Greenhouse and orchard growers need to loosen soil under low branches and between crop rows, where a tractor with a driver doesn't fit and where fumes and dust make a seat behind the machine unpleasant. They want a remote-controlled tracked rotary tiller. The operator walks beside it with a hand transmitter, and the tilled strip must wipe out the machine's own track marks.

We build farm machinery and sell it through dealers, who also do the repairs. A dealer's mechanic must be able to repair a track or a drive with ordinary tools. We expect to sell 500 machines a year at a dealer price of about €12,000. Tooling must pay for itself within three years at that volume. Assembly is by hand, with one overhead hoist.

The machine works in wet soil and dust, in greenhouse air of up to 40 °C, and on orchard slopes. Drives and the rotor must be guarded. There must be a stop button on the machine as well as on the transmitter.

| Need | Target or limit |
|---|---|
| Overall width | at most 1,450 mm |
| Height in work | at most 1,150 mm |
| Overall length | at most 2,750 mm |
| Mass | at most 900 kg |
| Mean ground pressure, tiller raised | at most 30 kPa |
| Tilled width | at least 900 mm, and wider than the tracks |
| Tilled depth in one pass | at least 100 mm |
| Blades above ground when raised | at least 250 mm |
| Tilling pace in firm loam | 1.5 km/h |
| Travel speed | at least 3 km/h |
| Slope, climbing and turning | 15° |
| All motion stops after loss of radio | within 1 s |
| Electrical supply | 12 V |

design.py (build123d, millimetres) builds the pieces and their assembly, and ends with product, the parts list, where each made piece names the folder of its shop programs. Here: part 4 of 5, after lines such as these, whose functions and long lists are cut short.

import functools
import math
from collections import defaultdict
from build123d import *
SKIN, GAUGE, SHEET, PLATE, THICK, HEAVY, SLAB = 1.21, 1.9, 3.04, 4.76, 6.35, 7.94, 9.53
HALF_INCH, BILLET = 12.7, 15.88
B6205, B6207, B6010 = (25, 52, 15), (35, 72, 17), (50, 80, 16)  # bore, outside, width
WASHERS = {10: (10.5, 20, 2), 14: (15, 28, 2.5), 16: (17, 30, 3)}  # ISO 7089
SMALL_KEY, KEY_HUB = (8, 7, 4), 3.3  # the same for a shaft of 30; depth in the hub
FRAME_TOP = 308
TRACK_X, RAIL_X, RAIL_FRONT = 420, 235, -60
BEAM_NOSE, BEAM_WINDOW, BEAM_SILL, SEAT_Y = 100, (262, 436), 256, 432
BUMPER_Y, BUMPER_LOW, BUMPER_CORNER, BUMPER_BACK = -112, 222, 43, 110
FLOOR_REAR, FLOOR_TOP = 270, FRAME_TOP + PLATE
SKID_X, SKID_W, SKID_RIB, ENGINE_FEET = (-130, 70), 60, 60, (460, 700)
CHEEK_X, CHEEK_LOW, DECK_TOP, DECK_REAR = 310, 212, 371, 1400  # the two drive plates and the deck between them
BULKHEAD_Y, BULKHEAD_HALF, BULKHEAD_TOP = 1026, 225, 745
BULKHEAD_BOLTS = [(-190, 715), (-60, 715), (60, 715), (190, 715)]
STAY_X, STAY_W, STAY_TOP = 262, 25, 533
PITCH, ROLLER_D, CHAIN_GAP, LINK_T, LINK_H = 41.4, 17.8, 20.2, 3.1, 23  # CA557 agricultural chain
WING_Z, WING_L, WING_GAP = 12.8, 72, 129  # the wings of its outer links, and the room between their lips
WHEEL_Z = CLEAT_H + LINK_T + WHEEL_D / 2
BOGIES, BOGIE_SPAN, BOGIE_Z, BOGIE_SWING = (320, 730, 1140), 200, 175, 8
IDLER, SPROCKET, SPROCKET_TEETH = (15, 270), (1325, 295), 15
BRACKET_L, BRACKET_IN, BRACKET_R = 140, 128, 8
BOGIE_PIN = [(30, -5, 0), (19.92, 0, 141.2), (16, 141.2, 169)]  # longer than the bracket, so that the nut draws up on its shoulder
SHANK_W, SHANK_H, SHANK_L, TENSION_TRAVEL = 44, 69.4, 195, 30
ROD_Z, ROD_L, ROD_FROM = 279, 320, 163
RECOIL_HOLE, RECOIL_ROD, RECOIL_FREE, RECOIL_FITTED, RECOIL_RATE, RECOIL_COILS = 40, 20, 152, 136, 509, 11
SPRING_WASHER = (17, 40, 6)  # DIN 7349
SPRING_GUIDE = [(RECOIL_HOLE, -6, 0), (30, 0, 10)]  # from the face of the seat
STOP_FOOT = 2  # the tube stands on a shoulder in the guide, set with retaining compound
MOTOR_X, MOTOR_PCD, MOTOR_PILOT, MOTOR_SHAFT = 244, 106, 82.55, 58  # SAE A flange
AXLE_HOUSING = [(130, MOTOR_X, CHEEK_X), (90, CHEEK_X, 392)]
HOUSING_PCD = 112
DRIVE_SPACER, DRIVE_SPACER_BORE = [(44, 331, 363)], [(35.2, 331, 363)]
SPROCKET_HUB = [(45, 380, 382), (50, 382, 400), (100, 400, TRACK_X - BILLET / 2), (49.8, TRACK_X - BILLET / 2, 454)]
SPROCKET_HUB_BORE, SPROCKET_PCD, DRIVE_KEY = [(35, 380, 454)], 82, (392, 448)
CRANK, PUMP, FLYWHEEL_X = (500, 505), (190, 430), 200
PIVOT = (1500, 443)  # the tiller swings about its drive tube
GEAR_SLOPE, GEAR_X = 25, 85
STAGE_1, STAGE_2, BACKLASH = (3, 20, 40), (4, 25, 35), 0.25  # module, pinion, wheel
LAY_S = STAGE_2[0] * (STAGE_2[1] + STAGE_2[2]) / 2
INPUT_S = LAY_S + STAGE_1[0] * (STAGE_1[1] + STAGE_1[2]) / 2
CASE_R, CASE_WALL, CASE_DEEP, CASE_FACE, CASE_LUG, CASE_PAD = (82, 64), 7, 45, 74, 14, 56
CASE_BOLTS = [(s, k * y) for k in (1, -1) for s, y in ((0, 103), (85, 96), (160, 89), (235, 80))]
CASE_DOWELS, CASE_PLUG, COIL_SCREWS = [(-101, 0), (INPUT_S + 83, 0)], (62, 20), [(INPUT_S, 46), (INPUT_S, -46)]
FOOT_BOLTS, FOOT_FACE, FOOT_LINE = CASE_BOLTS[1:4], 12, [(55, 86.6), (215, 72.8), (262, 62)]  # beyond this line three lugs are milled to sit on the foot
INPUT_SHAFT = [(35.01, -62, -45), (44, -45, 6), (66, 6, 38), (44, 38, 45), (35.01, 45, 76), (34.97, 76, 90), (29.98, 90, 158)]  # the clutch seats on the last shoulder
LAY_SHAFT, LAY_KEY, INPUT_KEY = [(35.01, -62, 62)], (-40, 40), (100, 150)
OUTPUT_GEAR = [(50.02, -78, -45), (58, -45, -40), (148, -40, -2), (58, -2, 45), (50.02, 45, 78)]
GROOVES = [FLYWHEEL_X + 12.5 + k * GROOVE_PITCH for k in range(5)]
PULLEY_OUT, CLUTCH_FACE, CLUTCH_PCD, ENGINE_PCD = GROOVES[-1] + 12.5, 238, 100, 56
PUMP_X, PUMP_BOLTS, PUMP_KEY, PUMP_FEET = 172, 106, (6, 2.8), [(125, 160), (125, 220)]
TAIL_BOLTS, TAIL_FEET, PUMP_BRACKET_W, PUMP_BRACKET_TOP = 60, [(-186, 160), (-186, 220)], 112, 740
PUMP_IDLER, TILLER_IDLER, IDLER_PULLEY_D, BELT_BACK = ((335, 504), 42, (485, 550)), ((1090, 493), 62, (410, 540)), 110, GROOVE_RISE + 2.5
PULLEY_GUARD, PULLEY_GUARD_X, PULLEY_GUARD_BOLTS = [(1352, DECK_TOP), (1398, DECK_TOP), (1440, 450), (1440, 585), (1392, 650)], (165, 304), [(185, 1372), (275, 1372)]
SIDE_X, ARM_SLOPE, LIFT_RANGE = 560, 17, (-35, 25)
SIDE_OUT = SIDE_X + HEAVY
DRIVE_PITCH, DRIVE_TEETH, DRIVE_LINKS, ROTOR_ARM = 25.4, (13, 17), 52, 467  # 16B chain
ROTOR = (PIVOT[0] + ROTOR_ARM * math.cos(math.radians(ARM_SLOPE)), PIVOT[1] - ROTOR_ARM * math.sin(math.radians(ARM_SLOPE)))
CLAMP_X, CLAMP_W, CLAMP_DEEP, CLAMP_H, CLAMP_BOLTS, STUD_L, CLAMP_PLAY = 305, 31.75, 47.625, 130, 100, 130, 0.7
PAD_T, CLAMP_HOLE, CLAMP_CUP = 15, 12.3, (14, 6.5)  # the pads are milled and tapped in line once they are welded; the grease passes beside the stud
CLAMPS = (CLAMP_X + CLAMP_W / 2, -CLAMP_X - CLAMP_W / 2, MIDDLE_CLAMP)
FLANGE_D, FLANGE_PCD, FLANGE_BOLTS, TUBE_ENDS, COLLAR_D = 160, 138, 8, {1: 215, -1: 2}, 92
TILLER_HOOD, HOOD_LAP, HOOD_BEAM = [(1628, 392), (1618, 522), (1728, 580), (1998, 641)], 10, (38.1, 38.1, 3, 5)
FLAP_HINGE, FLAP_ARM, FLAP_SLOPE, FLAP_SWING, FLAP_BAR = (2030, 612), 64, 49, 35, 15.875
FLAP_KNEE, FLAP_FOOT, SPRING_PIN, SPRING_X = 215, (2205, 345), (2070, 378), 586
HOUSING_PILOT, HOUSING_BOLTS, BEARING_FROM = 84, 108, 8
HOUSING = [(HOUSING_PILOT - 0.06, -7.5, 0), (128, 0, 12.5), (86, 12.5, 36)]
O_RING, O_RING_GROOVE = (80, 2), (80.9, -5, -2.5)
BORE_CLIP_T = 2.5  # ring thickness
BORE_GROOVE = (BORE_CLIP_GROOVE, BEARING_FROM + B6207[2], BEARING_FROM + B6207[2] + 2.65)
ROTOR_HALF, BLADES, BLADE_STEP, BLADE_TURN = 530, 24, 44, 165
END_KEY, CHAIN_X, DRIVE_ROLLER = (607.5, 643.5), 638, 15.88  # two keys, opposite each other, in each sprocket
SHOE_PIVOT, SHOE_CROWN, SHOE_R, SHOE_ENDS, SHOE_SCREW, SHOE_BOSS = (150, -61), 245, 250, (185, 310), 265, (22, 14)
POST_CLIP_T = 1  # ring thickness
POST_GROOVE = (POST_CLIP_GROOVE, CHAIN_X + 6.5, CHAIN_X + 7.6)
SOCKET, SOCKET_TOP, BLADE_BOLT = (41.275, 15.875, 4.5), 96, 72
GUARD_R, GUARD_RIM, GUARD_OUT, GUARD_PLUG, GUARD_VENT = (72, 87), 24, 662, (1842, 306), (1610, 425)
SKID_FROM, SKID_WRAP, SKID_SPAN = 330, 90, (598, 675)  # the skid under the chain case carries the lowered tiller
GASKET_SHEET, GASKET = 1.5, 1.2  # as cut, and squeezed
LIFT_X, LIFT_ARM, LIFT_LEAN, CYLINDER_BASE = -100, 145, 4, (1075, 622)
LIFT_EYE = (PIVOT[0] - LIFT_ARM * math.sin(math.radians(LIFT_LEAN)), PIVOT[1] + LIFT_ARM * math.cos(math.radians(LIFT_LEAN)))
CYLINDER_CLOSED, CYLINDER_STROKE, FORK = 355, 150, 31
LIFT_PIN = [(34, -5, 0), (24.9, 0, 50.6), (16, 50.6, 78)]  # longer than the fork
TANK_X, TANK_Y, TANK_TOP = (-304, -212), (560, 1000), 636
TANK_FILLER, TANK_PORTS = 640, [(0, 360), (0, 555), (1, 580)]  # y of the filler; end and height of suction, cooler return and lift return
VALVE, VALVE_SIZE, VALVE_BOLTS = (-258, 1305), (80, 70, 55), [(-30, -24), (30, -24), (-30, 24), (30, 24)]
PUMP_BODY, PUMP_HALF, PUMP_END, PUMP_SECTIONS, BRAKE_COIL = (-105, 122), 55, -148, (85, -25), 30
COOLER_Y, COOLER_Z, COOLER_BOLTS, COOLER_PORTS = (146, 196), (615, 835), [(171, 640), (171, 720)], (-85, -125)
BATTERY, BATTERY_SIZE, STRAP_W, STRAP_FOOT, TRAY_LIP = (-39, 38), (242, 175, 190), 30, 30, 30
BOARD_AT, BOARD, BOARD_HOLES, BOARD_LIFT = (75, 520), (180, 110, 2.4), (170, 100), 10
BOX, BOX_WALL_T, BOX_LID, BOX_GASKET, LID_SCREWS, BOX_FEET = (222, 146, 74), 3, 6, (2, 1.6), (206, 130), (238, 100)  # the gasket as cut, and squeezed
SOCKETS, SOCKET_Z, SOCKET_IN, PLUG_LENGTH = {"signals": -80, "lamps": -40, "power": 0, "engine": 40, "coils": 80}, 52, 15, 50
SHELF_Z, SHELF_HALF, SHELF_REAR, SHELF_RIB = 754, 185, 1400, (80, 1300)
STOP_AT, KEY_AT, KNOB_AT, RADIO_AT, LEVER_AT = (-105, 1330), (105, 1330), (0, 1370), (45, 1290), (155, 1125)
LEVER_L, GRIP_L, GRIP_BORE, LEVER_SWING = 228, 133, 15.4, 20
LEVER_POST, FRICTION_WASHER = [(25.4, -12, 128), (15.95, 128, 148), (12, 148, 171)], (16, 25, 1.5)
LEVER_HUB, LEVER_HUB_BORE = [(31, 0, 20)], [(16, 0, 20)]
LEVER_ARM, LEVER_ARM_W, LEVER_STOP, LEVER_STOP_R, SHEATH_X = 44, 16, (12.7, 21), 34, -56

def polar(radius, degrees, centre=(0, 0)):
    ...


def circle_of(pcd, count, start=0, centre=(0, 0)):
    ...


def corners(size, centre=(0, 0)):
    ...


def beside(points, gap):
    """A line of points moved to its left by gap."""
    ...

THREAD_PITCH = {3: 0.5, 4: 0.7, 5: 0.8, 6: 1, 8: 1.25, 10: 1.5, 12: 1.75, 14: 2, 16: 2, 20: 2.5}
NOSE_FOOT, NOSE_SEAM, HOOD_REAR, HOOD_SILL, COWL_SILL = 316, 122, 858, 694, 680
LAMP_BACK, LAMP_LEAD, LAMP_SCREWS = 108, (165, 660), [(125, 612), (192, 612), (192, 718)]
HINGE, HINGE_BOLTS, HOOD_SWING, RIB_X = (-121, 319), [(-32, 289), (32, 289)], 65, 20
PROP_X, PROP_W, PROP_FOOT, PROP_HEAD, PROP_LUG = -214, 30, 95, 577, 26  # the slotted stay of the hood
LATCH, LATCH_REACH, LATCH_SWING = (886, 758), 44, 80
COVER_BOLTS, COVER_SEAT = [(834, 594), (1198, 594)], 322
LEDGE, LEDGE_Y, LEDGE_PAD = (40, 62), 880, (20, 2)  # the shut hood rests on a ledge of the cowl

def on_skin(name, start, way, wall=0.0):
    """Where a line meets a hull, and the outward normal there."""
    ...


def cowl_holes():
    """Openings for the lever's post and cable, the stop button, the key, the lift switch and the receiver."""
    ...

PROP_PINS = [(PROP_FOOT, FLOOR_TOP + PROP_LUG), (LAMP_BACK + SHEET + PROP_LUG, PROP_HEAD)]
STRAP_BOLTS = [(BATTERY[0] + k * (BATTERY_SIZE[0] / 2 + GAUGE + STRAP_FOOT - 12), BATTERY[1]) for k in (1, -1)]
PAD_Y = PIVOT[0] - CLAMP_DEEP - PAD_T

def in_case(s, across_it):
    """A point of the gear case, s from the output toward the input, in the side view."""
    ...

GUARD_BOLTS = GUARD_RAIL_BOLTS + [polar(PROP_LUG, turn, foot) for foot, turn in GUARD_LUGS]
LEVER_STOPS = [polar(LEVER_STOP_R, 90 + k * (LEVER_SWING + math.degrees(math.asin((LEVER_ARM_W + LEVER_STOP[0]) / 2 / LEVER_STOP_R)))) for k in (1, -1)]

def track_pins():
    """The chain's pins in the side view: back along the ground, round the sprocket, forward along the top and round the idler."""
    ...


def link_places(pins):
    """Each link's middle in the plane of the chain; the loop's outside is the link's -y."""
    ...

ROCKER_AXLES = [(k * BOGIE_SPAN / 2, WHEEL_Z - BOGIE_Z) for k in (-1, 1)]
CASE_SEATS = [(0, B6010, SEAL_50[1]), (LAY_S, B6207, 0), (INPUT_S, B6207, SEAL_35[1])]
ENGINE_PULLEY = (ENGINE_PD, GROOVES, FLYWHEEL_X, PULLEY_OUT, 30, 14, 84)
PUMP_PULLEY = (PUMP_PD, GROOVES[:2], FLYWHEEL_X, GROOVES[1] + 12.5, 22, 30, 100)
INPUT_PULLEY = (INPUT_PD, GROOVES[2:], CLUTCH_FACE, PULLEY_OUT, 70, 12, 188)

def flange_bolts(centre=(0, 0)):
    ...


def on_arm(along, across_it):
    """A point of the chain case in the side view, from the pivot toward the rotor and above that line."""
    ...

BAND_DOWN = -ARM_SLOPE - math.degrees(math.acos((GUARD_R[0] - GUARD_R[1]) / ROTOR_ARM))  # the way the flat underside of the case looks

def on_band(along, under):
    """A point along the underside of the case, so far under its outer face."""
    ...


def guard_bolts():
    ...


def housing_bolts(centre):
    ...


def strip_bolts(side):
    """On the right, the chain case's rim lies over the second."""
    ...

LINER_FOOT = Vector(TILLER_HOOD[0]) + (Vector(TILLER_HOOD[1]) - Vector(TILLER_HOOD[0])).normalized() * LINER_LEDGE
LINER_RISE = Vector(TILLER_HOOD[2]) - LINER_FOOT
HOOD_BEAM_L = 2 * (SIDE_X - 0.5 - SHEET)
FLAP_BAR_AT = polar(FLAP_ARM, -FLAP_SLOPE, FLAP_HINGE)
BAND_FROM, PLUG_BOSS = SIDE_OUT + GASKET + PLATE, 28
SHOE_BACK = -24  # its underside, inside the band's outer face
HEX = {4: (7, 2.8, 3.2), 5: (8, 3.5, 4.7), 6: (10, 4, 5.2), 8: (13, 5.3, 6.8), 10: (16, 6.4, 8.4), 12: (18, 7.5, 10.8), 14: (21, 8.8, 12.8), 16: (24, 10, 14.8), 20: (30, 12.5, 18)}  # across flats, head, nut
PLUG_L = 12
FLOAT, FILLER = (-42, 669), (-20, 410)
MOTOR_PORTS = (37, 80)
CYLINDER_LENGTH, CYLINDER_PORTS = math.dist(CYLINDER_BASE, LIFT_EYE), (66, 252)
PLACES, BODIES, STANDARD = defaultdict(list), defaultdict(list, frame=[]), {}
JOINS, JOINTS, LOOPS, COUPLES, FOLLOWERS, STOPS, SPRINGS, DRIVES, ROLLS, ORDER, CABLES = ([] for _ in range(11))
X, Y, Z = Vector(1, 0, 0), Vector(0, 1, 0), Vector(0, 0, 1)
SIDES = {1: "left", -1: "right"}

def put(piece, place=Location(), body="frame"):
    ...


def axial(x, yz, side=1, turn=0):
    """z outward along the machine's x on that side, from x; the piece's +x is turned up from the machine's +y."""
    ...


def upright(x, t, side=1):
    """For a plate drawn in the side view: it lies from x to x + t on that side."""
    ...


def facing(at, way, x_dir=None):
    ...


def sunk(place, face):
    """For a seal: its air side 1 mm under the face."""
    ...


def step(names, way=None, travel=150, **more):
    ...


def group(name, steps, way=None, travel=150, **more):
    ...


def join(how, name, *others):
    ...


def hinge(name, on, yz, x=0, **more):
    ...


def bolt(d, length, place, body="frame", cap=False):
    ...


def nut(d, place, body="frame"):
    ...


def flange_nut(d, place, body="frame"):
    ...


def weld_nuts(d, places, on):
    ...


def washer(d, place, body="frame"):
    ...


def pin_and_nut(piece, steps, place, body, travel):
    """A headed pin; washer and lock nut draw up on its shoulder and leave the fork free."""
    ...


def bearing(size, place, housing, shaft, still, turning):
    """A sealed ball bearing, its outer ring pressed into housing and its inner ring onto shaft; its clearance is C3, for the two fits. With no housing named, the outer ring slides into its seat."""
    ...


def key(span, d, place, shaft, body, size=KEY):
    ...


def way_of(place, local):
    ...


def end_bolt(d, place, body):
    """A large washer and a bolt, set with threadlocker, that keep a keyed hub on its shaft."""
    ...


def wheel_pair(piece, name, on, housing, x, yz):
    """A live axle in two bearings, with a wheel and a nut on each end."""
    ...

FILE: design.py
def running_gear(k, frame):
    word, x = SIDES[k], k * TRACK_X
    pins, seat_angle = track_pins()
    chain = put("Track chain", axial(x, (0, 0)))
    drive = hinge(f"{word} track", "frame", SPROCKET, x)
    shaft_at, still_at = axial(0, SPROCKET, k, seat_angle), axial(0, SPROCKET, k)
    sprocket = put("Track sprocket", shaft_at * Pos(0, 0, TRACK_X - BILLET / 2), drive)
    follow = lambda name, wheel: COUPLES.append({"follows": name, "drive": drive, "between": [wheel, sprocket], "belt": chain})

    for n, (y, bracket) in enumerate(zip(BOGIES, frame["brackets"]), 1):
        bogie = hinge(f"{word} bogie {n}", "frame", (y, BOGIE_Z), x, range=[-BOGIE_SWING, BOGIE_SWING], holds_by="load")
        rocker = put("Rocker", axial(x, (y, BOGIE_Z)), bogie)
        STOPS.extend({"joint": bogie, "at": end * BOGIE_SWING, "between": [rocker, bracket]} for end in (1, -1))
        steps = [step(rocker)]
        for m, (dy, _) in enumerate(ROCKER_AXLES, 2 * n - 1):
            more, wheels = wheel_pair("Road wheel", f"{word} wheel {m}", bogie, rocker, x, (y + dy, WHEEL_Z))
            follow(f"{word} wheel {m}", wheels[0])
            steps += more
            if dy < 0:
                FOLLOWERS.append({"joint": bogie, "between": [wheels[0], chain], "toward": 1})
            ROLLS.extend([[f"{word} wheel {m}", wheels[0]]] * (m == 3))
        pin_at = axial(-TRACK_X - BRACKET_IN / 2 - THICK, (y, BOGIE_Z), -k, 90)
        ORDER.extend(group(bogie, steps, -Z, 150))
        ORDER.extend(pin_and_nut("Bogie pin", BOGIE_PIN, pin_at, "frame", 200))
        ORDER.append(step(put("Flush nipple", pin_at * Pos(0, 0, BOGIE_PIN[0][1]) * Rot(180, 0, 0)), X * k, 20))

    slide, screw = f"{word} tensioner", f"{word} tension screw"
    # The range slackens a new track; as the track wears, the screw takes the idler up to 25 further forward
    JOINTS.append({"name": slide, "type": "slide", "on": "frame", "moves": slide, "at": (x, *IDLER), "axis": (0, 1, 0), "range": [0, TENSION_TRAVEL]})
    carrier = put("Idler carrier", axial(x, IDLER), slide)
    steps, wheels = wheel_pair("Idler wheel", f"{word} idler", slide, carrier, x, IDLER)
    follow(f"{word} idler", wheels[0])
    JOINTS.append({"name": screw, "type": "hinge", "on": "frame", "moves": screw, "at": (x, ROD_FROM, ROD_Z), "axis": (0, 1, 0), "range": [-TENSION_TRAVEL * 360 / THREAD_PITCH[16], 0]})
    on_rod = lambda y, way=1: facing((x, y, ROD_Z), Y * way)
    stud = put("Tension rod", on_rod(ROD_FROM, -1), screw)
    flange_y, behind = SEAT_Y + SPRING_GUIDE[0][1], SEAT_Y + SPRING_GUIDE[-1][2]
    spring_y = flange_y - RECOIL_FITTED
    collar = join("weld", put("Spring collar", on_rod(spring_y - SPRING_WASHER[2], -1), screw), stud)
    spring = put("Recoil spring", on_rod(spring_y), screw)
    COUPLES.append({"follows": slide, "drive": screw, "ratio": -THREAD_PITCH[16] / 360, "between": [carrier, stud]})
    SPRINGS.append({"copy": spring, "from": [screw, (x, spring_y, ROD_Z)], "to": [screw, (x, flange_y, ROD_Z)]})
    # The first nut starts on the free spring and draws it up, the second locks it; both pass through the seat.
    cartridge = [step(stud), step(collar, -Y, 130), step(put("Spring washer", on_rod(spring_y, -1), screw), Y, 220), step(spring, Y, 220)]
    guide = put("Spring guide", on_rod(SEAT_Y), screw)
    cartridge += group(f"{word} spring guide", [step(guide), step(join("glue", put("Stop tube", on_rod(SEAT_Y + STOP_FOOT, -1), screw), guide), -Y, 20)], Y, 220)
    ORDER.extend(group(screw, cartridge + [step(nut(16, on_rod(behind + n * HEX[16][2]), screw), Y, 50) for n in (0, 1)], -Y, 450))
    ORDER.extend(group(slide, [step(carrier)] + steps, -Y, 250))
    ORDER.append(step(put("Grease nipple", frame["nipple"]), Z, 20))

    housing, shaft = put("Axle housing", still_at), put("Drive shaft", shaft_at, drive)
    inner, outer = (bearing(B6207, shaft_at * Pos(0, 0, z), housing, shaft, "frame", drive) for z in (DRIVE_SPACER[0][1] - B6207[2], DRIVE_SPACER[0][2]))
    seal = join("press", put("Seal 50", sunk(still_at, AXLE_HOUSING[1][2])), housing)
    steps = [step(housing), step(inner, -X * k, 100), step(shaft, -X * k, 250), step(put("Drive spacer", shaft_at, drive), X * k, 170), step(outer, X * k, 140), step(seal, X * k, 120)]
    ORDER.extend(group(f"{word} final drive", steps, path=[(-k * 240, 0, 0), (0, 300, 0)]))
    ORDER.append(step([bolt(10, 25, still_at * Pos(*p, CHEEK_X + SLAB)) for p in circle_of(HOUSING_PCD, 6)], X * k, 60))
    ORDER.append(step(key(DRIVE_KEY, 35, shaft_at, shaft, drive), way_of(shaft_at, (1, 0, 0)), 30))
    ORDER.extend([step(put("Sprocket hub", shaft_at, drive), X * k, 120), step(sprocket, X * k, 100)])
    ORDER.append(step([bolt(10, 30, shaft_at * Pos(*p, TRACK_X + BILLET / 2), drive, cap=True) for p in circle_of(SPROCKET_PCD, 5, 36)], X * k, 70))
    ORDER.append(step(flange_nut(20, shaft_at * Pos(0, 0, SPROCKET_HUB[-1][2]), drive), X * k, 50))
    motor = [put("Track motor", still_at), put("Track motor shaft", shaft_at, drive)]
    ORDER.append(step(motor, path=[(-k * (MOTOR_SHAFT + 3), 0, 0), (0, 0, -200)]))
    for p in circle_of(MOTOR_PCD, 4, 45):
        screw = bolt(12, 30, still_at * Pos(*p, MOTOR_X - 14) * Rot(180, 0, 0), cap=True)
        ORDER.append(step(screw, path=[(-k * 31, 0, 0), (0, math.copysign(45, p[0]), 0), (0, 0, -200)]))
    # 250 cc at 135 and 175 bar, fed 26 l/min.
    DRIVES.append({"joint": drive, "by": motor, "rated": 450, "peak": 590, "speed": 570, "brake": True})

    under = Pos(0, -WING_Z - LINK_T, 0) * Location(Plane((0, 0, 0), x_dir=(0, 0, 1), z_dir=(0, -1, 0)))
    cleats = [join("weld", put("Cleat", axial(x, (0, 0)) * link * Pos(end * PITCH / 2, 0, 0) * under), chain) for link in link_places(pins)[::2] for end in (1, -1)]
    return [step(chain, in_place="opened"), step(cleats, X * k, 200)]


def gearbox():
    """Returns the input pulley."""
    case_at = axial(GEAR_X, PIVOT, 1, 180 - GEAR_SLOPE)
    halves = {1: case_at, -1: case_at * Rot(180, 0, 0)}
    cases = {k: put("Gear case", place) for k, place in halves.items()}
    lay_at, input_at = case_at * Pos(LAY_S, 0, 0), case_at * Pos(INPUT_S, 0, 0) * Rot(0, 0, 180 / STAGE_1[1])
    for name, s in (("cross shaft", 0), ("lay shaft", LAY_S), ("input", INPUT_S)):
        hinge(name, "frame", in_case(s, 0), GEAR_X)
    output, lay, shaft = put("Output gear", case_at, "cross shaft"), put("Lay shaft", lay_at, "lay shaft"), put("Input shaft", input_at, "input")
    wheel, pinion = put("Lay wheel", lay_at, "lay shaft"), put("Lay pinion", lay_at, "lay shaft")
    COUPLES.append({"follows": "lay shaft", "drive": "cross shaft", "ratio": -STAGE_2[2] / STAGE_2[1], "between": [pinion, output]})
    COUPLES.append({"follows": "input", "drive": "lay shaft", "ratio": -STAGE_1[2] / STAGE_1[1], "between": [shaft, wheel]})
    rings = {k: [bearing(size, halves[k] * Pos(s, 0, CASE_DEEP), None, on, "frame", body)
                 for (s, size, _), on, body in zip(CASE_SEATS, (output, lay, shaft), ("cross shaft", "lay shaft", "input"))] for k in SIDES}
    # The lay shaft's seats are blind: both its bearings go on at the bench, pressed by their inner rings, with the shaft's other end on the anvil.
    lay_rings = {k: rings[k].pop(1) for k in SIDES}
    cluster = [step(lay), step(lay_rings[-1], -X, 40), step(key(LAY_KEY, 35, lay_at, lay, "lay shaft"), way_of(lay_at, (1, 0, 0)), 12),
               step(pinion, X, 150), step(wheel, X, 100), step(lay_rings[1], X, 40)]
    # The outer rings slide into the case and are shut in between its shoulders, so that no press force passes through the balls.
    steps = [step(cases[-1])] + [step(pair, X, 100) for pair in rings[-1]]
    steps += [step(output, X, 200), *group("lay cluster", cluster, X, 200), step(shaft, X, 300)] + [step(pair, X, 160) for pair in rings[1]]
    # The joint face takes liquid gasket. Oil goes in at the breather, up to the plug on the other side.
    dowels = [join("press", put("Dowel", case_at * Pos(*p, -12)), cases[-1]) for p in CASE_DOWELS]
    steps += [step(dowels, X, 60), step(cases[1], X, 220)]
    for k, place in halves.items():
        seals = [put("Seal 50", sunk(place, CASE_FACE)), put("Seal 35" if k > 0 else "End cap", sunk(place * Pos(INPUT_S, 0, 0), CASE_FACE))]
        steps += [step([join("press", seal, cases[k]) for seal in seals], X * k, 130), step(put("Oil plug" if k > 0 else "Breather plug", place * Pos(*CASE_PLUG, CASE_FACE)), X * k, 40)]
    steps.append(step(join("press", put("Hub cap", sunk(case_at, OUTPUT_GEAR[-1][2]), "cross shaft"), output), X, 20))  # keeps the grease in the square
    back = lambda p: FOOT_FACE if p in FOOT_BOLTS else CASE_LUG
    through = lambda places, length, foot: [step([bolt(10, length, case_at * Pos(*p, back(p) + foot)) for p in places], path=[(125, 0, 0), (0, 400, 0)]),
                                            step([flange_nut(10, halves[-1] * Pos(x, -y, back((x, -y)))) for x, y in places], path=[(-88, 0, 0), (0, 0, 400)])]
    ORDER.extend(group("gearbox", steps + through([p for p in CASE_BOLTS if p not in FOOT_BOLTS], 45, 0), way_of(case_at, (0, -1, 0)), 300) + through(FOOT_BOLTS, 60, BILLET))
    coil_at = case_at * Pos(INPUT_S, 0, 0)
    ORDER.append(step(put("Clutch coil", coil_at), X, 110))
    ORDER.append(step([bolt(8, 16, case_at * Pos(*p, CASE_FACE + 4), cap=True) for p in COIL_SCREWS], X, 60))
    ORDER.append(step(key(INPUT_KEY, 30, input_at, shaft, "input", SMALL_KEY), way_of(input_at, (1, 0, 0)), 20))
    ORDER.append(step(put("Clutch rotor", input_at, "input"), X, 80))
    pulley_at = input_at * Pos(0, 0, -GEAR_X)
    wheel = put("Input pulley", pulley_at, "input")
    ORDER.append(step(wheel, path=[(7, 0, 0), (0, 15, 45), (0, 0, 400)]))
    ORDER.append(step([bolt(8, 25, pulley_at * Pos(*p, CLUTCH_FACE + INPUT_PULLEY[5]), "input") for p in circle_of(CLUTCH_PCD, 4)], X, 40))
    ORDER.extend(end_bolt(12, input_at * Pos(0, 0, INPUT_SHAFT[-1][2] + 1), "input"))
    return wheel


IDLER_PULLEYS = {"Pump": (PUMP_IDLER, sum(GROOVES[:2]) / 2, STAY_X - PLATE, PLATE), "Tiller": (TILLER_IDLER, GROOVES[3], BULKHEAD_HALF, THICK)}  # its middle, and the face and thickness of its plate


def belt_idlers():
    """Each is pressed on its belt by hand and locked by its nut. Returns the two pulleys."""
    pulleys = []
    for word, (idler, middle, face, t) in IDLER_PULLEYS.items():
        side, body = 1 if face > middle else -1, hinge(f"{word.lower()} idler", "frame", idler[0], middle)
        place = axial(side * middle, idler[0], side)
        pulleys.append(put(f"{word} idler", place, body))
        ORDER.append(step([pulleys[-1], put(f"{word} idler stud", place)], -X * side, 150))
        ORDER.append(step(flange_nut(12, place * Pos(0, 0, abs(face - middle) + t)), X * side, 28))
    return pulleys


def power_unit(input_pulley, idlers):
    hinge("crank", "frame", CRANK, FLYWHEEL_X)
    hinge("pump", "frame", PUMP, FLYWHEEL_X)
    crank_at, pump_at = axial(0, CRANK), axial(0, PUMP)
    engine = [put("Engine"), put("Engine flywheel", crank_at, "crank"), put("Float tip", Pos(*FLOAT, 1009))]
    drive_pulley, pump_pulley = put("Engine pulley", crank_at, "crank"), put("Pump pulley", pump_at, "pump")
    steps = [step(engine), step(drive_pulley, X, 60), step([bolt(10, 30, crank_at * Pos(*p, FLYWHEEL_X + ENGINE_PULLEY[5]), "crank", cap=True) for p in circle_of(ENGINE_PCD, 3)], X, 130)]
    ORDER.extend(group("engine", steps, path=[(0, 0, 5), (0, 0, 700)]))
    feet = [facing((x, y, FRAME_TOP), -Z) for x in SKID_X for y in ENGINE_FEET]
    ORDER.extend([step([washer(14, place) for place in feet], -Z, 90), step([bolt(14, 35, place * Pos(0, 0, WASHERS[14][2])) for place in feet], -Z, 120)])
    steps = [step(put("Pump bracket")), step([put("Pump", pump_at), put("Pump shaft", pump_at, "pump")], -X, 120),
             step([bolt(10, 40, pump_at * Pos(0, k * PUMP_BOLTS / 2, PUMP_X + THICK)) for k in SIDES], X, 60)]
    steps += [step(flange_nut(10, pump_at * Pos(0, k * PUMP_BOLTS / 2, PUMP_X - 14) * Rot(180, 0, 0)), path=[(-21, 0, 0), (0, 0, k * 30), (0, 100, 0)]) for k in SIDES] + [step(pump_pulley, X, 60)]
    on_tail = lambda places: [bolt(8, 16, axial(THICK - PUMP_END, p, -1)) for p in places]
    steps += [step(put("Tail bracket"), -X, 60), step(on_tail(circle_of(TAIL_BOLTS, 2, 0, PUMP)), -X, 30), step(put("Oil cooler"), Z, 200),
              step(on_tail(COOLER_BOLTS), -X, 30), step([bolt(8, 16, axial(PUMP_X + THICK, p)) for p in COOLER_BOLTS], X, 30)]
    ORDER.extend(group("pump", steps + end_bolt(8, pump_at * Pos(0, 0, FLYWHEEL_X + PUMP_PULLEY[5]), "pump"), Z, 600))
    feet = [Pos(*p, FLOOR_TOP + THICK) for p in PUMP_FEET + TAIL_FEET]
    ORDER.extend([step([washer(10, place) for place in feet], Z, 30), step([bolt(10, 25, place * Pos(0, 0, WASHERS[10][2])) for place in feet], Z, 30)])
    belts = [put("Pump belt", axial(0, (0, 0))), put("Tiller belt", axial(0, (0, 0)))]
    ORDER.extend(step(belt, in_place="wound") for belt in belts)
    COUPLES.append({"follows": "crank", "drive": "input", "between": [drive_pulley, input_pulley], "belt": belts[1]})
    COUPLES.append({"follows": "pump", "drive": "crank", "between": [pump_pulley, drive_pulley], "belt": belts[0]})
    COUPLES.extend({"follows": f"{word.lower()} idler", "drive": "crank", "between": [idler, drive_pulley], "belt": belt, "crossed": True} for word, idler, belt in zip(IDLER_PULLEYS, idlers, belts))
    ORDER.append(step(put("Pulley guard"), Y, 200))
    ORDER.extend(step(bolt(8, 16, Pos(*p, DECK_TOP + PLATE)), path=[(0, 0, 32), (360 - p[0], 0, 0), (0, 0, 400)]) for p in PULLEY_GUARD_BOLTS)
    ORDER.extend([step(put("Belt guard"), Z, 300), step([bolt(8, 16, axial(COVER_SEAT + GAUGE, p)) for p in GUARD_BOLTS], X, 40)])
    DRIVES.append({"joint": "rotor", "by": engine[:2], "rated": 400, "peak": 550, "speed": 2000})
    ORDER.append(step(put("Valve block", Pos(*VALVE, DECK_TOP)), Z, 150))
    ORDER.append(step([bolt(8, 65, Pos(VALVE[0] + x, VALVE[1] + y, DECK_TOP + VALVE_SIZE[2]), cap=True) for x, y in VALVE_BOLTS], Z, 120))


def rotor():
    tube = put("Rotor tube", axial(-ROTOR_HALF, ROTOR), "rotor")
    stubs = {k: join("weld", put(f"{word.capitalize()} stub", axial(0, ROTOR, k), "rotor"), tube) for k, word in SIDES.items()}
    steps, blades = [step(tube)] + [step(stub, X * k, 80) for k, stub in stubs.items()], []
    for n in range(BLADES):
        place = axial((n - (BLADES - 1) / 2) * BLADE_STEP, ROTOR, 1, 240 + (n - BLADES + 3) * BLADE_TURN)
        out, hand = way_of(place, (1, 0, 0)), 1 if n % 2 == 0 else -1
        steps.append(step(join("weld", put("Blade socket", place, "rotor"), tube), out, 60))
        blades += [step(put(f"{SIDES[hand].capitalize()} blade", place, "rotor"), out, 80),
                   step(bolt(10, 35, place * Pos(BLADE_BOLT, 0, SOCKET[1] / 2), "rotor"), X, 37),
                   step(flange_nut(10, place * Pos(BLADE_BOLT, 0, -SOCKET[1] / 2) * Rot(180, 0, 0), "rotor"), -X, 21)]
    return steps + blades, stubs

def tiller():
    hinge("lift", "frame", PIVOT, range=list(LIFT_RANGE))
    hinge("rotor", "lift", ROTOR)
    hinge("flap", "lift", FLAP_HINGE, range=[0, FLAP_SWING], holds_by="load")
    rotor_steps, stubs = rotor()
    hood = put("Tiller hood", axial(0, (0, 0)), "lift")
    rise = Vector(0, *TILLER_HOOD[1]) - Vector(0, *TILLER_HOOD[0])
    apron = join("weld", put("Hood apron", facing((0, *TILLER_HOOD[0]), X.cross(rise), X), "lift"), hood)
    inward = Vector(0, LINER_RISE.Y, -LINER_RISE.X).normalized()
    liner = join("weld", put("Hood liner", facing((0, LINER_FOOT.X, LINER_FOOT.Y), inward, -X), "lift"), hood, apron)
    strips = [join("weld", put("Hood strip", upright(SIDE_X - HEAVY, HEAVY, k), "lift"), hood, apron, liner) for k in SIDES]
    flap = put("Flap", axial(0, (0, 0)), "flap")
    bars = [join("weld", put("Flap bar", axial(0, p), "flap"), flap) for p in (FLAP_HINGE, FLAP_BAR_AT)]
    spring_studs = [step(join("weld", put("Spring stud", axial(0, FLAP_BAR_AT, k), "flap"), bars[1]), X * k, 20) for k in SIDES]
    front, rear = (Vector(0, *p) for p in beside(TILLER_HOOD, SHEET + HOOD_BEAM[1] / 2)[-2:])
    along = (rear - front).normalized()
    beam_at = facing(rear - along * HOOD_BEAM[0] / 2, X.cross(along), X)
    beam = join("weld", put("Hood beam", beam_at * Pos(-HOOD_BEAM_L / 2, 0, 0), "lift"), hood)
    caps = [step(join("weld", put("Beam cap", facing(beam_at.position + X * k * HOOD_BEAM_L / 2, X * k, along), "lift"), beam), X * k, 30) for k in SIDES]
    caps.append(step([join("weld", put("Beam cap", facing(beam_at.position + X * k * (HOOD_BEAM_L - HOOD_BEAM[0]) / 2 - along * HOOD_BEAM[0] / 2, -along, X), "lift"), beam) for k in SIDES], -along, 30))
    steps = [step(hood), step(apron, -Z), step(liner, inward), step(strips[0], X), step(strips[1], -X), step(beam, Z), *caps]
    steps += group("rotor", rotor_steps, -Z, 300) + group("flap", [step(flap), step(bars, -Z, 60), *spring_studs], Y, 200)
    cross_at = axial(0, PIVOT, -1, 180 - GEAR_SLOPE)
    cross = put("Cross shaft", cross_at, "cross shaft")

    def housing(k, centre, shaft, body):
        """The seal's air side looks at the soil or into the tube, its lip at the bearing and the oil."""
        place, out = axial(SIDE_OUT, centre, k, 45 * (centre == ROTOR)), X * k
        shell = put("Bearing housing", place, "lift")
        seal = join("press", put("Seal 42" if centre == ROTOR else "Seal 38", place * Pos(0, 0, HOUSING[0][1] + 0.5), "lift"), shell)
        ring = put("Housing O-ring", place * Pos(0, 0, sum(O_RING_GROOVE[1:]) / 2), "lift")
        steps = group(f"housing {len(PLACES['Bearing housing'])}", [step(shell), step(seal, -out, 30), step(ring, -out, 30)], out, 110)
        steps += [step([bolt(8, 20, axial(SIDE_OUT + HOUSING[1][2], p, k), "lift") for p in housing_bolts(centre)], out, 60),
                  step(bearing(B6207, place * Pos(0, 0, BEARING_FROM), shell, shaft, "lift", body), out, 110),
                  step(put("Bore circlip", place * Pos(0, 0, BORE_GROOVE[2] - BORE_CLIP_T), "lift"), out, 70)]
        if k > 0:
            return steps + [step(join("press", put("Housing cap", sunk(place, HOUSING[-1][2]), "lift"), shell), out, 30)]
        return steps + [step(put("Sprocket spacer", axial(0, centre, k), body), out, 70)]

    for k, word in SIDES.items():
        plate = put(f"{word.capitalize()} side plate", upright(SIDE_X, HEAVY, k), "lift")
        steps += [step(plate, X * k, 150)] if k > 0 else group("right side plate", [step(plate), step(join("weld", put("Shoe post", axial(0, on_arm(*SHOE_PIVOT), k), "lift"), plate), -X, 30)], -X, 150)
        steps.append(step([bolt(8, 16, axial(SIDE_OUT, p, k), "lift") for p in strip_bolts(k)], X * k, 40))
        tube = put(f"{word.capitalize()} tube", axial(k * TUBE_ENDS[k], PIVOT, k), "lift")
        flange = join("weld", put("Tube flange", axial(SIDE_X - SLAB, PIVOT, k), "lift"), tube)
        collar = join("weld", put("Tube collar", axial(CLAMP_X + CLAMP_W + 0.5, PIVOT, k), "lift"), tube)
        arms = [join("weld", put("Lift arm", axial(LIFT_X + dx, PIVOT, 1, 90 + LIFT_LEAN), "lift"), tube) for dx in (-FORK / 2 - SLAB, FORK / 2) if k < 0]
        steps += group(f"{word} tube", [step(tube), step(collar, X * k, 260), step(flange, X * k, 60)] + [step(arm, X, 180) for arm in arms], -Y, 200)
        # Bolts and nuts on the left; on the right the holes are tapped, and like all that open into the chain case they take thread sealant.
        if k > 0:
            steps.append(step([bolt(8, 35, axial(SIDE_OUT, p), "lift") for p in flange_bolts(PIVOT)], X, 50))
        for up in (1, -1):
            places = [axial(SLAB - SIDE_X, p, -k) for p in flange_bolts(PIVOT) if (p[1] - PIVOT[1]) * up > 0]
            steps.append(step([flange_nut(8, place, "lift") if k > 0 else bolt(8, 18, place, "lift") for place in places], path=[(-k * 40, 0, 0), (0, 0, up * 250)]))
        steps += housing(k, ROTOR, stubs[k], "rotor")
        pin, lock = bolt(10, 35, axial(SIDE_X + 35, SPRING_PIN, k), "lift"), nut(10, axial(SIDE_OUT, SPRING_PIN, k), "lift")
        low, high = Vector(k * SPRING_X, *SPRING_PIN), Vector(k * SPRING_X, *FLAP_BAR_AT)
        way = (high - low).normalized()
        spring = put("Flap spring", facing(low + way * 5.3, way), "lift")
        SPRINGS.append({"copy": spring, "from": ["lift", low], "to": ["flap", high]})
        STOPS.append({"joint": "flap", "at": FLAP_SWING * (k > 0), "between": [bars[1], plate]})
        steps += group(f"{word} spring pin", [step(pin), step(lock, -X * k, 40)], X * k, 50) + [step(spring, X * k, 50)]

    clamp = lambda piece, x, way: put(piece, axial(x - CLAMP_W / 2, PIVOT, 1, 90 - 90 * way))
    studs = lambda y: [facing((x, y, PIVOT[1] + dz * CLAMP_BOLTS / 2), Y) for x in CLAMPS for dz in (1, -1)]
    ORDER.extend([step([put("Clamp stud", place) for place in studs(PAD_Y + STUD_L)], Y, 60), step([clamp("Clamp half", x, -1) for x in CLAMPS], Y, 150)])
    ORDER.extend(group("tiller", steps, Y, 400))
    ORDER.append(step([clamp("Clamp cap", x, 1) for x in CLAMPS], path=[(0, 68, 0), (0, 0, -300)]))
    ORDER.append(step([flange_nut(12, place) for place in studs(PIVOT[0] + CLAMP_DEEP)], Y, 30))
    ORDER.append(step([put("Grease cup", Pos(x - CLAMP_W / 2 + CLAMP_CUP[1], PIVOT[0] + CLAMP_CUP[0], PIVOT[1] + CLAMP_H / 2)) for x in CLAMPS], Z, 20))

    ORDER.extend([step(cross, -X, 850), *housing(-1, PIVOT, cross, "cross shaft")])
    sprockets = []
    for piece, place, shaft, body in (("Small sprocket", cross_at, cross, "cross shaft"), ("Large sprocket", axial(0, ROTOR, -1), stubs[-1], "rotor")):
        sprockets.append(put(piece, place, body))
        ORDER.extend([step(key(END_KEY, 32, seat, shaft, body), way_of(seat, (1, 0, 0)), 30) for seat in (place, place * Rot(0, 0, 180))] + [step(sprockets[-1], -X, 70)])
        ORDER.extend(end_bolt(10, place * Pos(0, 0, CHAIN_X + 8), body))
    shoe = put("Chain shoe", axial(-CHAIN_X - HALF_INCH / 2, (0, 0)), "lift")
    ORDER.extend([step(shoe, -X, 60), step(put("Post circlip", axial(POST_GROOVE[2] - POST_CLIP_T, on_arm(*SHOE_PIVOT), -1, 90), "lift"), -X, 20)])
    # The chain runs in oil, and is closed with a connecting link.
    chain = put("Drive chain", axial(-CHAIN_X, (0, 0)), "lift")
    COUPLES.insert(0, {"follows": "cross shaft", "drive": "rotor", "between": sprockets, "belt": chain})
    rim = put("Guard rim", upright(SIDE_OUT + GASKET, PLATE, -1), "lift")
    band = join("weld", put("Guard band", upright(BAND_FROM, GUARD_OUT - BAND_FROM, -1), "lift"), rim)
    lid = join("weld", put("Guard lid", upright(GUARD_OUT, SHEET, -1), "lift"), band)
    ORDER.extend([step(chain, in_place="opened"), step(put("Guard gasket", upright(SIDE_OUT, GASKET_SHEET, -1), "lift"), -X, 150)])
    down = Vector(0, *polar(1, BAND_DOWN))
    screw_at = lambda under: facing((-CHAIN_X, *on_band(SHOE_SCREW, under)), down)
    steps = [step(rim), step(band, -X), step(lid, -X), step(join("weld", put("Case skid", axial(-SKID_SPAN[1], (0, 0)), "lift"), band), -Z, 100),
             step(join("weld", put("Screw boss", screw_at(0), "lift"), band), down, 30)]
    for plug, p in (("Oil plug", GUARD_PLUG), ("Breather plug", GUARD_VENT)):
        boss_at = axial(GUARD_OUT + SHEET + 5 - PLUG_L, p, -1)
        steps += [step(join("weld", put("Plug boss", boss_at, "lift"), lid), -X, 30), step(put(plug, boss_at * Pos(0, 0, PLUG_L), "lift"), -X, 30)]
    ORDER.extend(group("chain case", steps, -X, 150))
    for p in guard_bolts():  # those beside the skid go in from below it
        skid = math.dist(p, ROTOR) < ROTOR_ARM - SKID_FROM + 60 and p[1] < ROTOR[1] + 10
        ORDER.append(step(bolt(8, 14, axial(BAND_FROM, p, -1), "lift"), path=[(-16, 0, 0), (0, 60, -60), (-130, 0, 0)] if skid else [(-130, 0, 0)]))
    setter = [step(bolt(12, 80, screw_at(SHOE_BACK + 80), "lift")), step(put("Sealing nut", screw_at(SHOE_BOSS[1]), "lift"), -down, 60)]
    ORDER.extend(group("shoe screw", setter, down, 60))

    way = (Vector(0, *LIFT_EYE) - Vector(0, *CYLINDER_BASE)).normalized()
    barrel_at, out = Location(Plane((LIFT_X, *CYLINDER_BASE), x_dir=way, z_dir=X.cross(way))), CYLINDER_LENGTH - CYLINDER_CLOSED
    hinge("cylinder", "frame", CYLINDER_BASE, LIFT_X, range=[-8, 8])
    JOINTS.append({"name": "piston", "type": "slide", "on": "cylinder", "moves": "piston", "at": (LIFT_X, *LIFT_EYE), "axis": way, "range": [-out, CYLINDER_STROKE - out]})
    cylinder = [put("Cylinder barrel", barrel_at, "cylinder"), put("Cylinder rod", barrel_at * Pos(out, 0, 0), "piston")]
    LOOPS.append({"between": ["piston", "lift"], "at": (LIFT_X, *LIFT_EYE), "axis": (1, 0, 0)})
    ORDER.append(step(cylinder, Z, 200))
    for p, body in ((CYLINDER_BASE, "frame"), (LIFT_EYE, "lift")):
        ORDER.extend(pin_and_nut("Lift pin", LIFT_PIN, axial(LIFT_X - FORK / 2 - SLAB, p), body, 80))
    # 1257 mm2 of rod side at 120 bar, and at the relief valve's 150, on an arm of 0.115 m at the least.
    # The full-bore side is open to the tank, so the tiller sinks by its weight and rides up on its skid.
    DRIVES.append({"joint": "lift", "by": cylinder, "rated": 1700, "peak": 2100, "speed": 15, "brake": True})


BOARD_PLACE = facing((BOARD_AT[0], BULKHEAD_Y + PLATE, BOARD_AT[1]), Y, -X)


def electrics():
    box = put("Control box", BOARD_PLACE)
    ports = [BOARD_PLACE * facing((x, -BOX[1] / 2, SOCKET_Z), -Y) for x in SOCKETS.values()]
    steps = [step(box), step([put("Socket seal", port) for port in ports], -Z, 10), step([put("Socket", port) for port in ports], -Z, 30),
             step([put("Panel nut", port * Pos(0, 0, -BOX_WALL_T) * Rot(180, 0, 0)) for port in ports], path=[(0, 0, 14), (0, 60, 0)]),
             step(put("Control board", BOARD_PLACE * Pos(0, 0, BOARD_LIFT)), Y, 90),
             step([bolt(3, 8, BOARD_PLACE * Pos(*p, BOARD_LIFT + BOARD[2]), cap=True) for p in corners(BOARD_HOLES)], Y, 20),
             step(put("Box gasket", BOARD_PLACE * Pos(0, 0, BOX[2])), Y, 20), step(put("Box lid", BOARD_PLACE * Pos(0, 0, BOX[2] + BOX_GASKET[1])), Y, 20),
             step([bolt(4, 16, BOARD_PLACE * Pos(*p, BOX[2] + BOX_GASKET[1] + BOX_LID), cap=True) for p in corners(LID_SCREWS)], Y, 20)]
    ORDER.extend(group("control box", steps, Z, 350))
    ORDER.append(step([bolt(5, 12, BOARD_PLACE * Pos(*p, 6), cap=True) for p in corners(BOX_FEET)], Y, 20))
    ORDER.append(step([put("Plug", port) for port in ports], path=[(0, 0, -14), (0, 70, 0), (0, 0, 400)]))


def battery():
    place = Pos(*BATTERY, FLOOR_TOP)
    strap = put("Battery strap", place)
    ORDER.extend([step(put("Battery", place * Pos(0, 0, GAUGE)), Z, 250), step(strap, Z, 250)])
    ORDER.append(step([bolt(8, 16, Pos(*p, FLOOR_TOP + GAUGE)) for p in STRAP_BOLTS], Z, 40))
    ORDER.append(step(join("glue", put("Main fuse", place * Pos(20, 0, BATTERY_SIZE[2] + 2 * GAUGE)), strap), Z, 40))


def throttle(shelf, doubler):
    """The hand lever, which a lock nut and two friction washers keep where it is set."""
    at, seat, gap = Pos(*LEVER_AT, SHELF_Z), LEVER_POST[0][2], FRICTION_WASHER[2]
    post = join("weld", put("Lever post", at), shelf, doubler)
    plate = join("weld", put("Lever plate", at * Pos(0, 0, seat - 2 - THICK)), post)
    stops = [join("weld", put("Lever stop", at * Pos(*p, seat - 2 - THICK)), plate) for p in LEVER_STOPS]
    sheath = join("weld", put("Sheath stop", at * facing((SHEATH_X, LEVER_ARM, seat + 6), X, Y)), plate)
    washers = [put("Friction washer", at * Pos(0, 0, z)) for z in (seat, seat + gap + LEVER_HUB[0][2])]
    hub = put("Lever hub", at * Pos(0, 0, seat + gap), "throttle")
    arm = join("weld", put("Lever arm", at * Pos(0, 0, seat + 6 - THICK / 2), "throttle"), hub)
    height = SHELF_Z + seat + gap + LEVER_HUB[0][2] / 2
    bar = join("weld", put("Lever bar", facing((LEVER_AT[0] + LEVER_HUB[0][0] / 2, LEVER_AT[1], height), X), "throttle"), hub)
    grip = join("press", put("Grip", facing((LEVER_AT[0] + LEVER_L - GRIP_L + 4, LEVER_AT[1], height), X), "throttle"), bar)
    JOINTS.append({"name": "throttle", "type": "hinge", "on": "frame", "moves": "throttle", "at": (*LEVER_AT, height), "axis": (0, 0, 1), "range": [-LEVER_SWING, LEVER_SWING], "holds_by": [washers[0], hub]})
    STOPS.extend({"joint": "throttle", "at": end * LEVER_SWING, "between": [arm, stop]} for end, stop in zip((1, -1), stops))
    welded = group("lever post", [step(post), step(plate, Z, 60), step([*stops, sheath], Z, 30)], Z, 160)
    adjuster_at = at * facing((SHEATH_X - 9, LEVER_ARM, seat + 6), -X, Y)
    fitted = group("cable adjuster", [step(put("Cable adjuster", adjuster_at)), step(nut(6, adjuster_at * Pos(0, 0, -9)), X, 30)], -X, 20)
    fitted += [step(washers[0], Z, 60), *group("throttle", [step(hub), step(arm, Y, 60), step(bar, X), step(grip, X, 150)], Z, 60)]
    return welded, fitted + [step(washers[1], Z, 40), step(flange_nut(12, at * Pos(0, 0, seat + 2 * gap + LEVER_HUB[0][2])), Z, 40)]


def hood_stay(carrier):
    """Returns the steps that hang the stay in the hood, and those that pin it to the floor. Both nuts are set with threadlocker."""
    foot, head = (Vector(PROP_X, *p) for p in PROP_PINS)
    way = (head - foot).normalized()
    lug = join("weld", put("Stay lug", axial(PROP_X - PLATE, (LAMP_BACK + SHEET, PROP_HEAD)), "hood"), carrier)
    stay = put("Hood stay", facing(foot + X * 0.2, X, way), hinge("hood stay", "frame", PROP_PINS[0], PROP_X, range=[0, HOOD_SWING]))
    screws, nuts = zip(*[(put("Shoulder screw", axial(PROP_X, p), body), nut(8, axial(PLATE - PROP_X, p, -1), body)) for p, body in zip(PROP_PINS, ("frame", "hood"))])
    LOOPS.append({"between": ["hood stay", "hood"], "type": "slot", "along": way, "at": head, "axis": (1, 0, 0)})
    STOPS.append({"joint": "hood", "at": HOOD_SWING, "between": [stay, screws[1]]})
    out = [(0, 0, 40), (0, 235, 70), (-500, 0, 0)]
    hung = [step(lug, Y, 100), step(stay, X, 30), step(screws[1], X, 40), step(nuts[1], path=[(-14, 0, 0), (0, 300, 0)])]
    return hung, [step(screws[0], path=[(26, 0, 0), *out]), step(nuts[0], path=[(-14, 0, 0), *out])]


def bodywork():
    cowl = put("Cowl")
    shelf = join("weld", put("Cowl shelf"), cowl)
    doubler = join("weld", put("Shelf doubler", Pos(*LEVER_AT, SHELF_Z - SHEET - THICK)), shelf)
    shelf_ribs = [join("weld", put("Shelf rib", upright(SHELF_RIB[0], SHEET, k)), shelf) for k in SIDES]
    nuts = weld_nuts(8, [facing((x, BULKHEAD_Y + PLATE + SHEET, z), Y) for x, z in BULKHEAD_BOLTS], shelf)
    lever_post, lever_steps = throttle(shelf, doubler)
    point, normal = on_skin("cowl", (LEDGE[0] / 2, LEDGE_Y, 1100), -Z, SKIN + 0.05)
    ledge_at = facing((0, point.Y, point.Z), (0, normal.Y, normal.Z), X)
    ledge = join("weld", put("Hood ledge", ledge_at * Pos(0, 0, -SHEET)), cowl)
    pad = join("glue", put("Hood pad", ledge_at * Pos(0, 28 - LEDGE[1])), ledge)
    cowl_steps = [step(cowl), step(ledge, -Z, 300)] + group("shelf", [step(shelf), step(doubler, Y, 450), step(shelf_ribs, -Z, 100), step(nuts, Y, 20)], -Z, 200) + lever_post

    # Shut, the hood lies on the pad and the two latches keep it there; open, it hangs in the stay.
    hinge("hood", "frame", HINGE, range=[0, HOOD_SWING], holds_by="hand", after={f"{word} latch": LATCH_SWING for word in SIDES.values()})
    hood, nose = put("Hood", body="hood"), put("Nose", body="hood")
    cheeks = [join("weld", put(f"{word.capitalize()} cheek", body="hood"), hood, nose) for word in SIDES.values()]
    carrier = join("weld", put("Lamp carrier", facing((0, LAMP_BACK + SHEET, 0), -Y, X), "hood"), join("weld", nose, hood))
    upper, lower = join("weld", put("Upper grille", body="hood"), carrier), join("weld", put("Lower grille", body="hood"), nose)
    leaves = [put("Hinge fixed leaf"), join("weld", put("Hinge moving leaf", body="hood"), nose)]
    sill = join("weld", put("Nose sill", Pos(0, 0, NOSE_FOOT), "hood"), nose)
    ribs = [join("weld", put("Nose rib", upright(RIB_X, SHEET, k), "hood"), nose, sill) for k in SIDES]
    stay_steps, pin_steps = hood_stay(carrier)
    hood_steps = [step(nose), step(lower, Y, 250), step(sill, Y, 250), step(ribs, Y, 250)] + group("grille", [step(carrier), step(upper, -Y, 60)], Y, 250)
    hood_steps += [step(hood, Z + Y), step(cheeks[0], X), step(cheeks[1], -X), step(leaves, -Y, 60), stay_steps[0]]
    lamp_steps, unlatched = [], {}
    for k, word in SIDES.items():
        point, normal = on_skin("cowl", (k * 400, *LATCH), -X * k)
        place = facing(point + normal * 0.1, normal, -Y + normal * normal.Y)
        name = f"{word} latch"
        base, lever = join("weld", put("Latch base", place), cowl), put("Latch lever", place, name)
        keeper = join("weld", put("Latch keeper", place, "hood"), hood)
        JOINTS.append({"name": name, "type": "hinge", "on": "frame", "moves": name, "at": (place * Pos(0, 0, 9)).position, "axis": way_of(place, (0, -1, 0)), "range": [0, LATCH_SWING], "holds_by": [lever, keeper]})
        cowl_steps.append(step([base, lever], X * k, 40))
        unlatched[lever] = normal * 14
        hood_steps.append(step(keeper, X * k, 40))
        lamp_steps.append(step([put(f"{word.capitalize()} {part}", body="hood") for part in ("lamp", "lamp bezel", "lamp lens", "side light")], -Y, 250))
        lamp_steps.append(step([bolt(5, 12, facing((k * x, LAMP_BACK + SHEET, z), Y), "hood", cap=True) for x, z in LAMP_SCREWS], Y, 40))

    for piece, p in (("Stop button", STOP_AT), ("Key switch", KEY_AT), ("Lift switch", KNOB_AT), ("Receiver", RADIO_AT)):
        cowl_steps += [step(put(piece, Pos(*p, SHELF_Z)), Z, 100), step(put("Panel nut", facing((*p, SHELF_Z - SHEET), -Z)), -Z, 60)]
    hole, normal, _ = cowl_holes()[1]
    cowl_steps += [step(pad, Z, 20), step(join("snap", put("Grommet", facing(hole, normal)), cowl), normal, 20)]
    ORDER.extend(group("cowl", cowl_steps + lever_steps, Z, 300))
    ORDER.extend(step(bolt(8, 16, facing((x, BULKHEAD_Y, z), -Y)), path=[(0, -17, 0), (0, 0, -62), (math.copysign(500, x), 0, 0)]) for x, z in BULKHEAD_BOLTS)
    ORDER.extend(group("hood", hood_steps + lamp_steps + stay_steps[1:], path=[(0, -40, 5), (0, -200, 400), (0, 0, 400)], aside=unlatched))
    ORDER.extend([step([bolt(8, 20, facing((x, BUMPER_Y - 5, z), -Y)) for x, z in HINGE_BOLTS], -Y, 40), *pin_steps])
    for k, word in SIDES.items():
        ORDER.append(step(put(f"{word.capitalize()} cover"), X * k, 100))
        ORDER.append(step([bolt(8, 16, axial(COVER_SEAT + SKIN, p, k)) for p in COVER_BOLTS], X * k, 40))


def cable(d, finish, *points):
    """A run through its corners, each rounded; a point is (x, y, z) on the frame, or (x, y, z, body)."""
    at, on = [Vector(p[:3]) for p in points], [p[3] if len(p) > 3 else "frame" for p in points]
    ways = [(b - a).normalized() for a, b in zip(at, at[1:])]
    through = [[on[0], at[0], ways[0]]]
    for body, p, before, after in zip(on[1:], at[1:], ways, ways[1:]):
        reach = 3.2 * d * math.tan(math.radians(before.get_angle(after)) / 2)
        through += [[body, p - before * reach, before], [body, p + after * reach, after]]
    CABLES.append({"d": d, "finish": finish, "through": through + [[on[-1], at[-1], ways[-1]]]})


def hoses():
    """Each track motor runs in a closed loop with its half of the pump, whose flushing oil goes back through the cooler; the gear section works the lift. End fittings and hose clamps are left out"""
    hose = lambda d, *points: cable(d, "black rubber", *points)
    tank, (y, z), (suction, drain, back) = sum(TANK_X) / 2, PUMP, (height for _, height in TANK_PORTS)
    front, top = VALVE[1] - VALVE_SIZE[1] / 2, DECK_TOP + VALVE_SIZE[2] + 46
    hose(24, (tank, TANK_Y[0] - 22, suction), (tank, 480, suction), (-225, 390, 380), (-225, y, z), (PUMP_END, y, z))
    (inlet, outlet), head = COOLER_PORTS, COOLER_Z[1] - 20
    hose(14, (inlet, COOLER_Y[1] - 12, z + PUMP_HALF), (inlet, COOLER_Y[1] - 12, COOLER_Z[0]))
    hose(14, (outlet, COOLER_Y[1], head), (outlet, 262, head), (-228, 262, 750), (-232, 420, drain), (tank, 490, drain), (tank, TANK_Y[0] - 22, drain))
    brake = SPROCKET[0] - 45  # the line that opens the brakes goes to the right motor, and on to the left
    hose(10, (-75, y + PUMP_HALF, 390), (-75, 285, 390), (-178, 285, 330), (-178, 1185, 330), (-165, 1240, SPROCKET[1]), (-165, brake, SPROCKET[1]))
    hose(10, *[(k * 120, along, SPROCKET[1]) for k, along in ((-1, brake), (-1, 1238), (1, 1238), (1, brake))])
    # side, its pump, its height beside the engine and over the deck, where it turns down
    for k, x, low, high, turn in ((1, PUMP_SECTIONS[1], 370, 445, 1448), (-1, PUMP_SECTIONS[0], 350, 425, 1425)):
        for lane, cross, port, motor in ((-178, 320, z + 20, 313), (-199, 300, z - 20, 277)):
            end = k * sum(MOTOR_PORTS) / 2
            hose(17, (x, y + PUMP_HALF, port), (x, cross, port), (lane, cross, low), (lane, 1070, low), (lane, 1200, high), (lane, turn, high), (lane, turn, motor), (end, turn, motor), (end, SPROCKET[0] + 42, motor))
    hose(12, (-125, y + 40, z - 20), (-125, 272, z - 20), (-199, 272, 330), (-199, 1060, 330), (VALVE[0] + 15, 1140, 365), (VALVE[0] + 15, 1200, DECK_TOP + 26), (VALVE[0] + 15, front, DECK_TOP + 26))
    hose(14, (VALVE[0] - 15, front, DECK_TOP + 26), (VALVE[0] - 15, 1200, DECK_TOP + 26), (tank, 1090, back), (tank, TANK_Y[1] + 22, back))
    for dy, along in zip((-17, 17), CYLINDER_PORTS):
        y, z = (a + (b - a) * along / CYLINDER_LENGTH for a, b in zip(CYLINDER_BASE, LIFT_EYE))
        hose(12, (VALVE[0], VALVE[1] + dy, top), *[(VALVE[0], VALVE[1] + dy, z - 20)] * (dy < 0), (VALVE[0], y, z, "cylinder"), (LIFT_X - 40, y, z, "cylinder"))
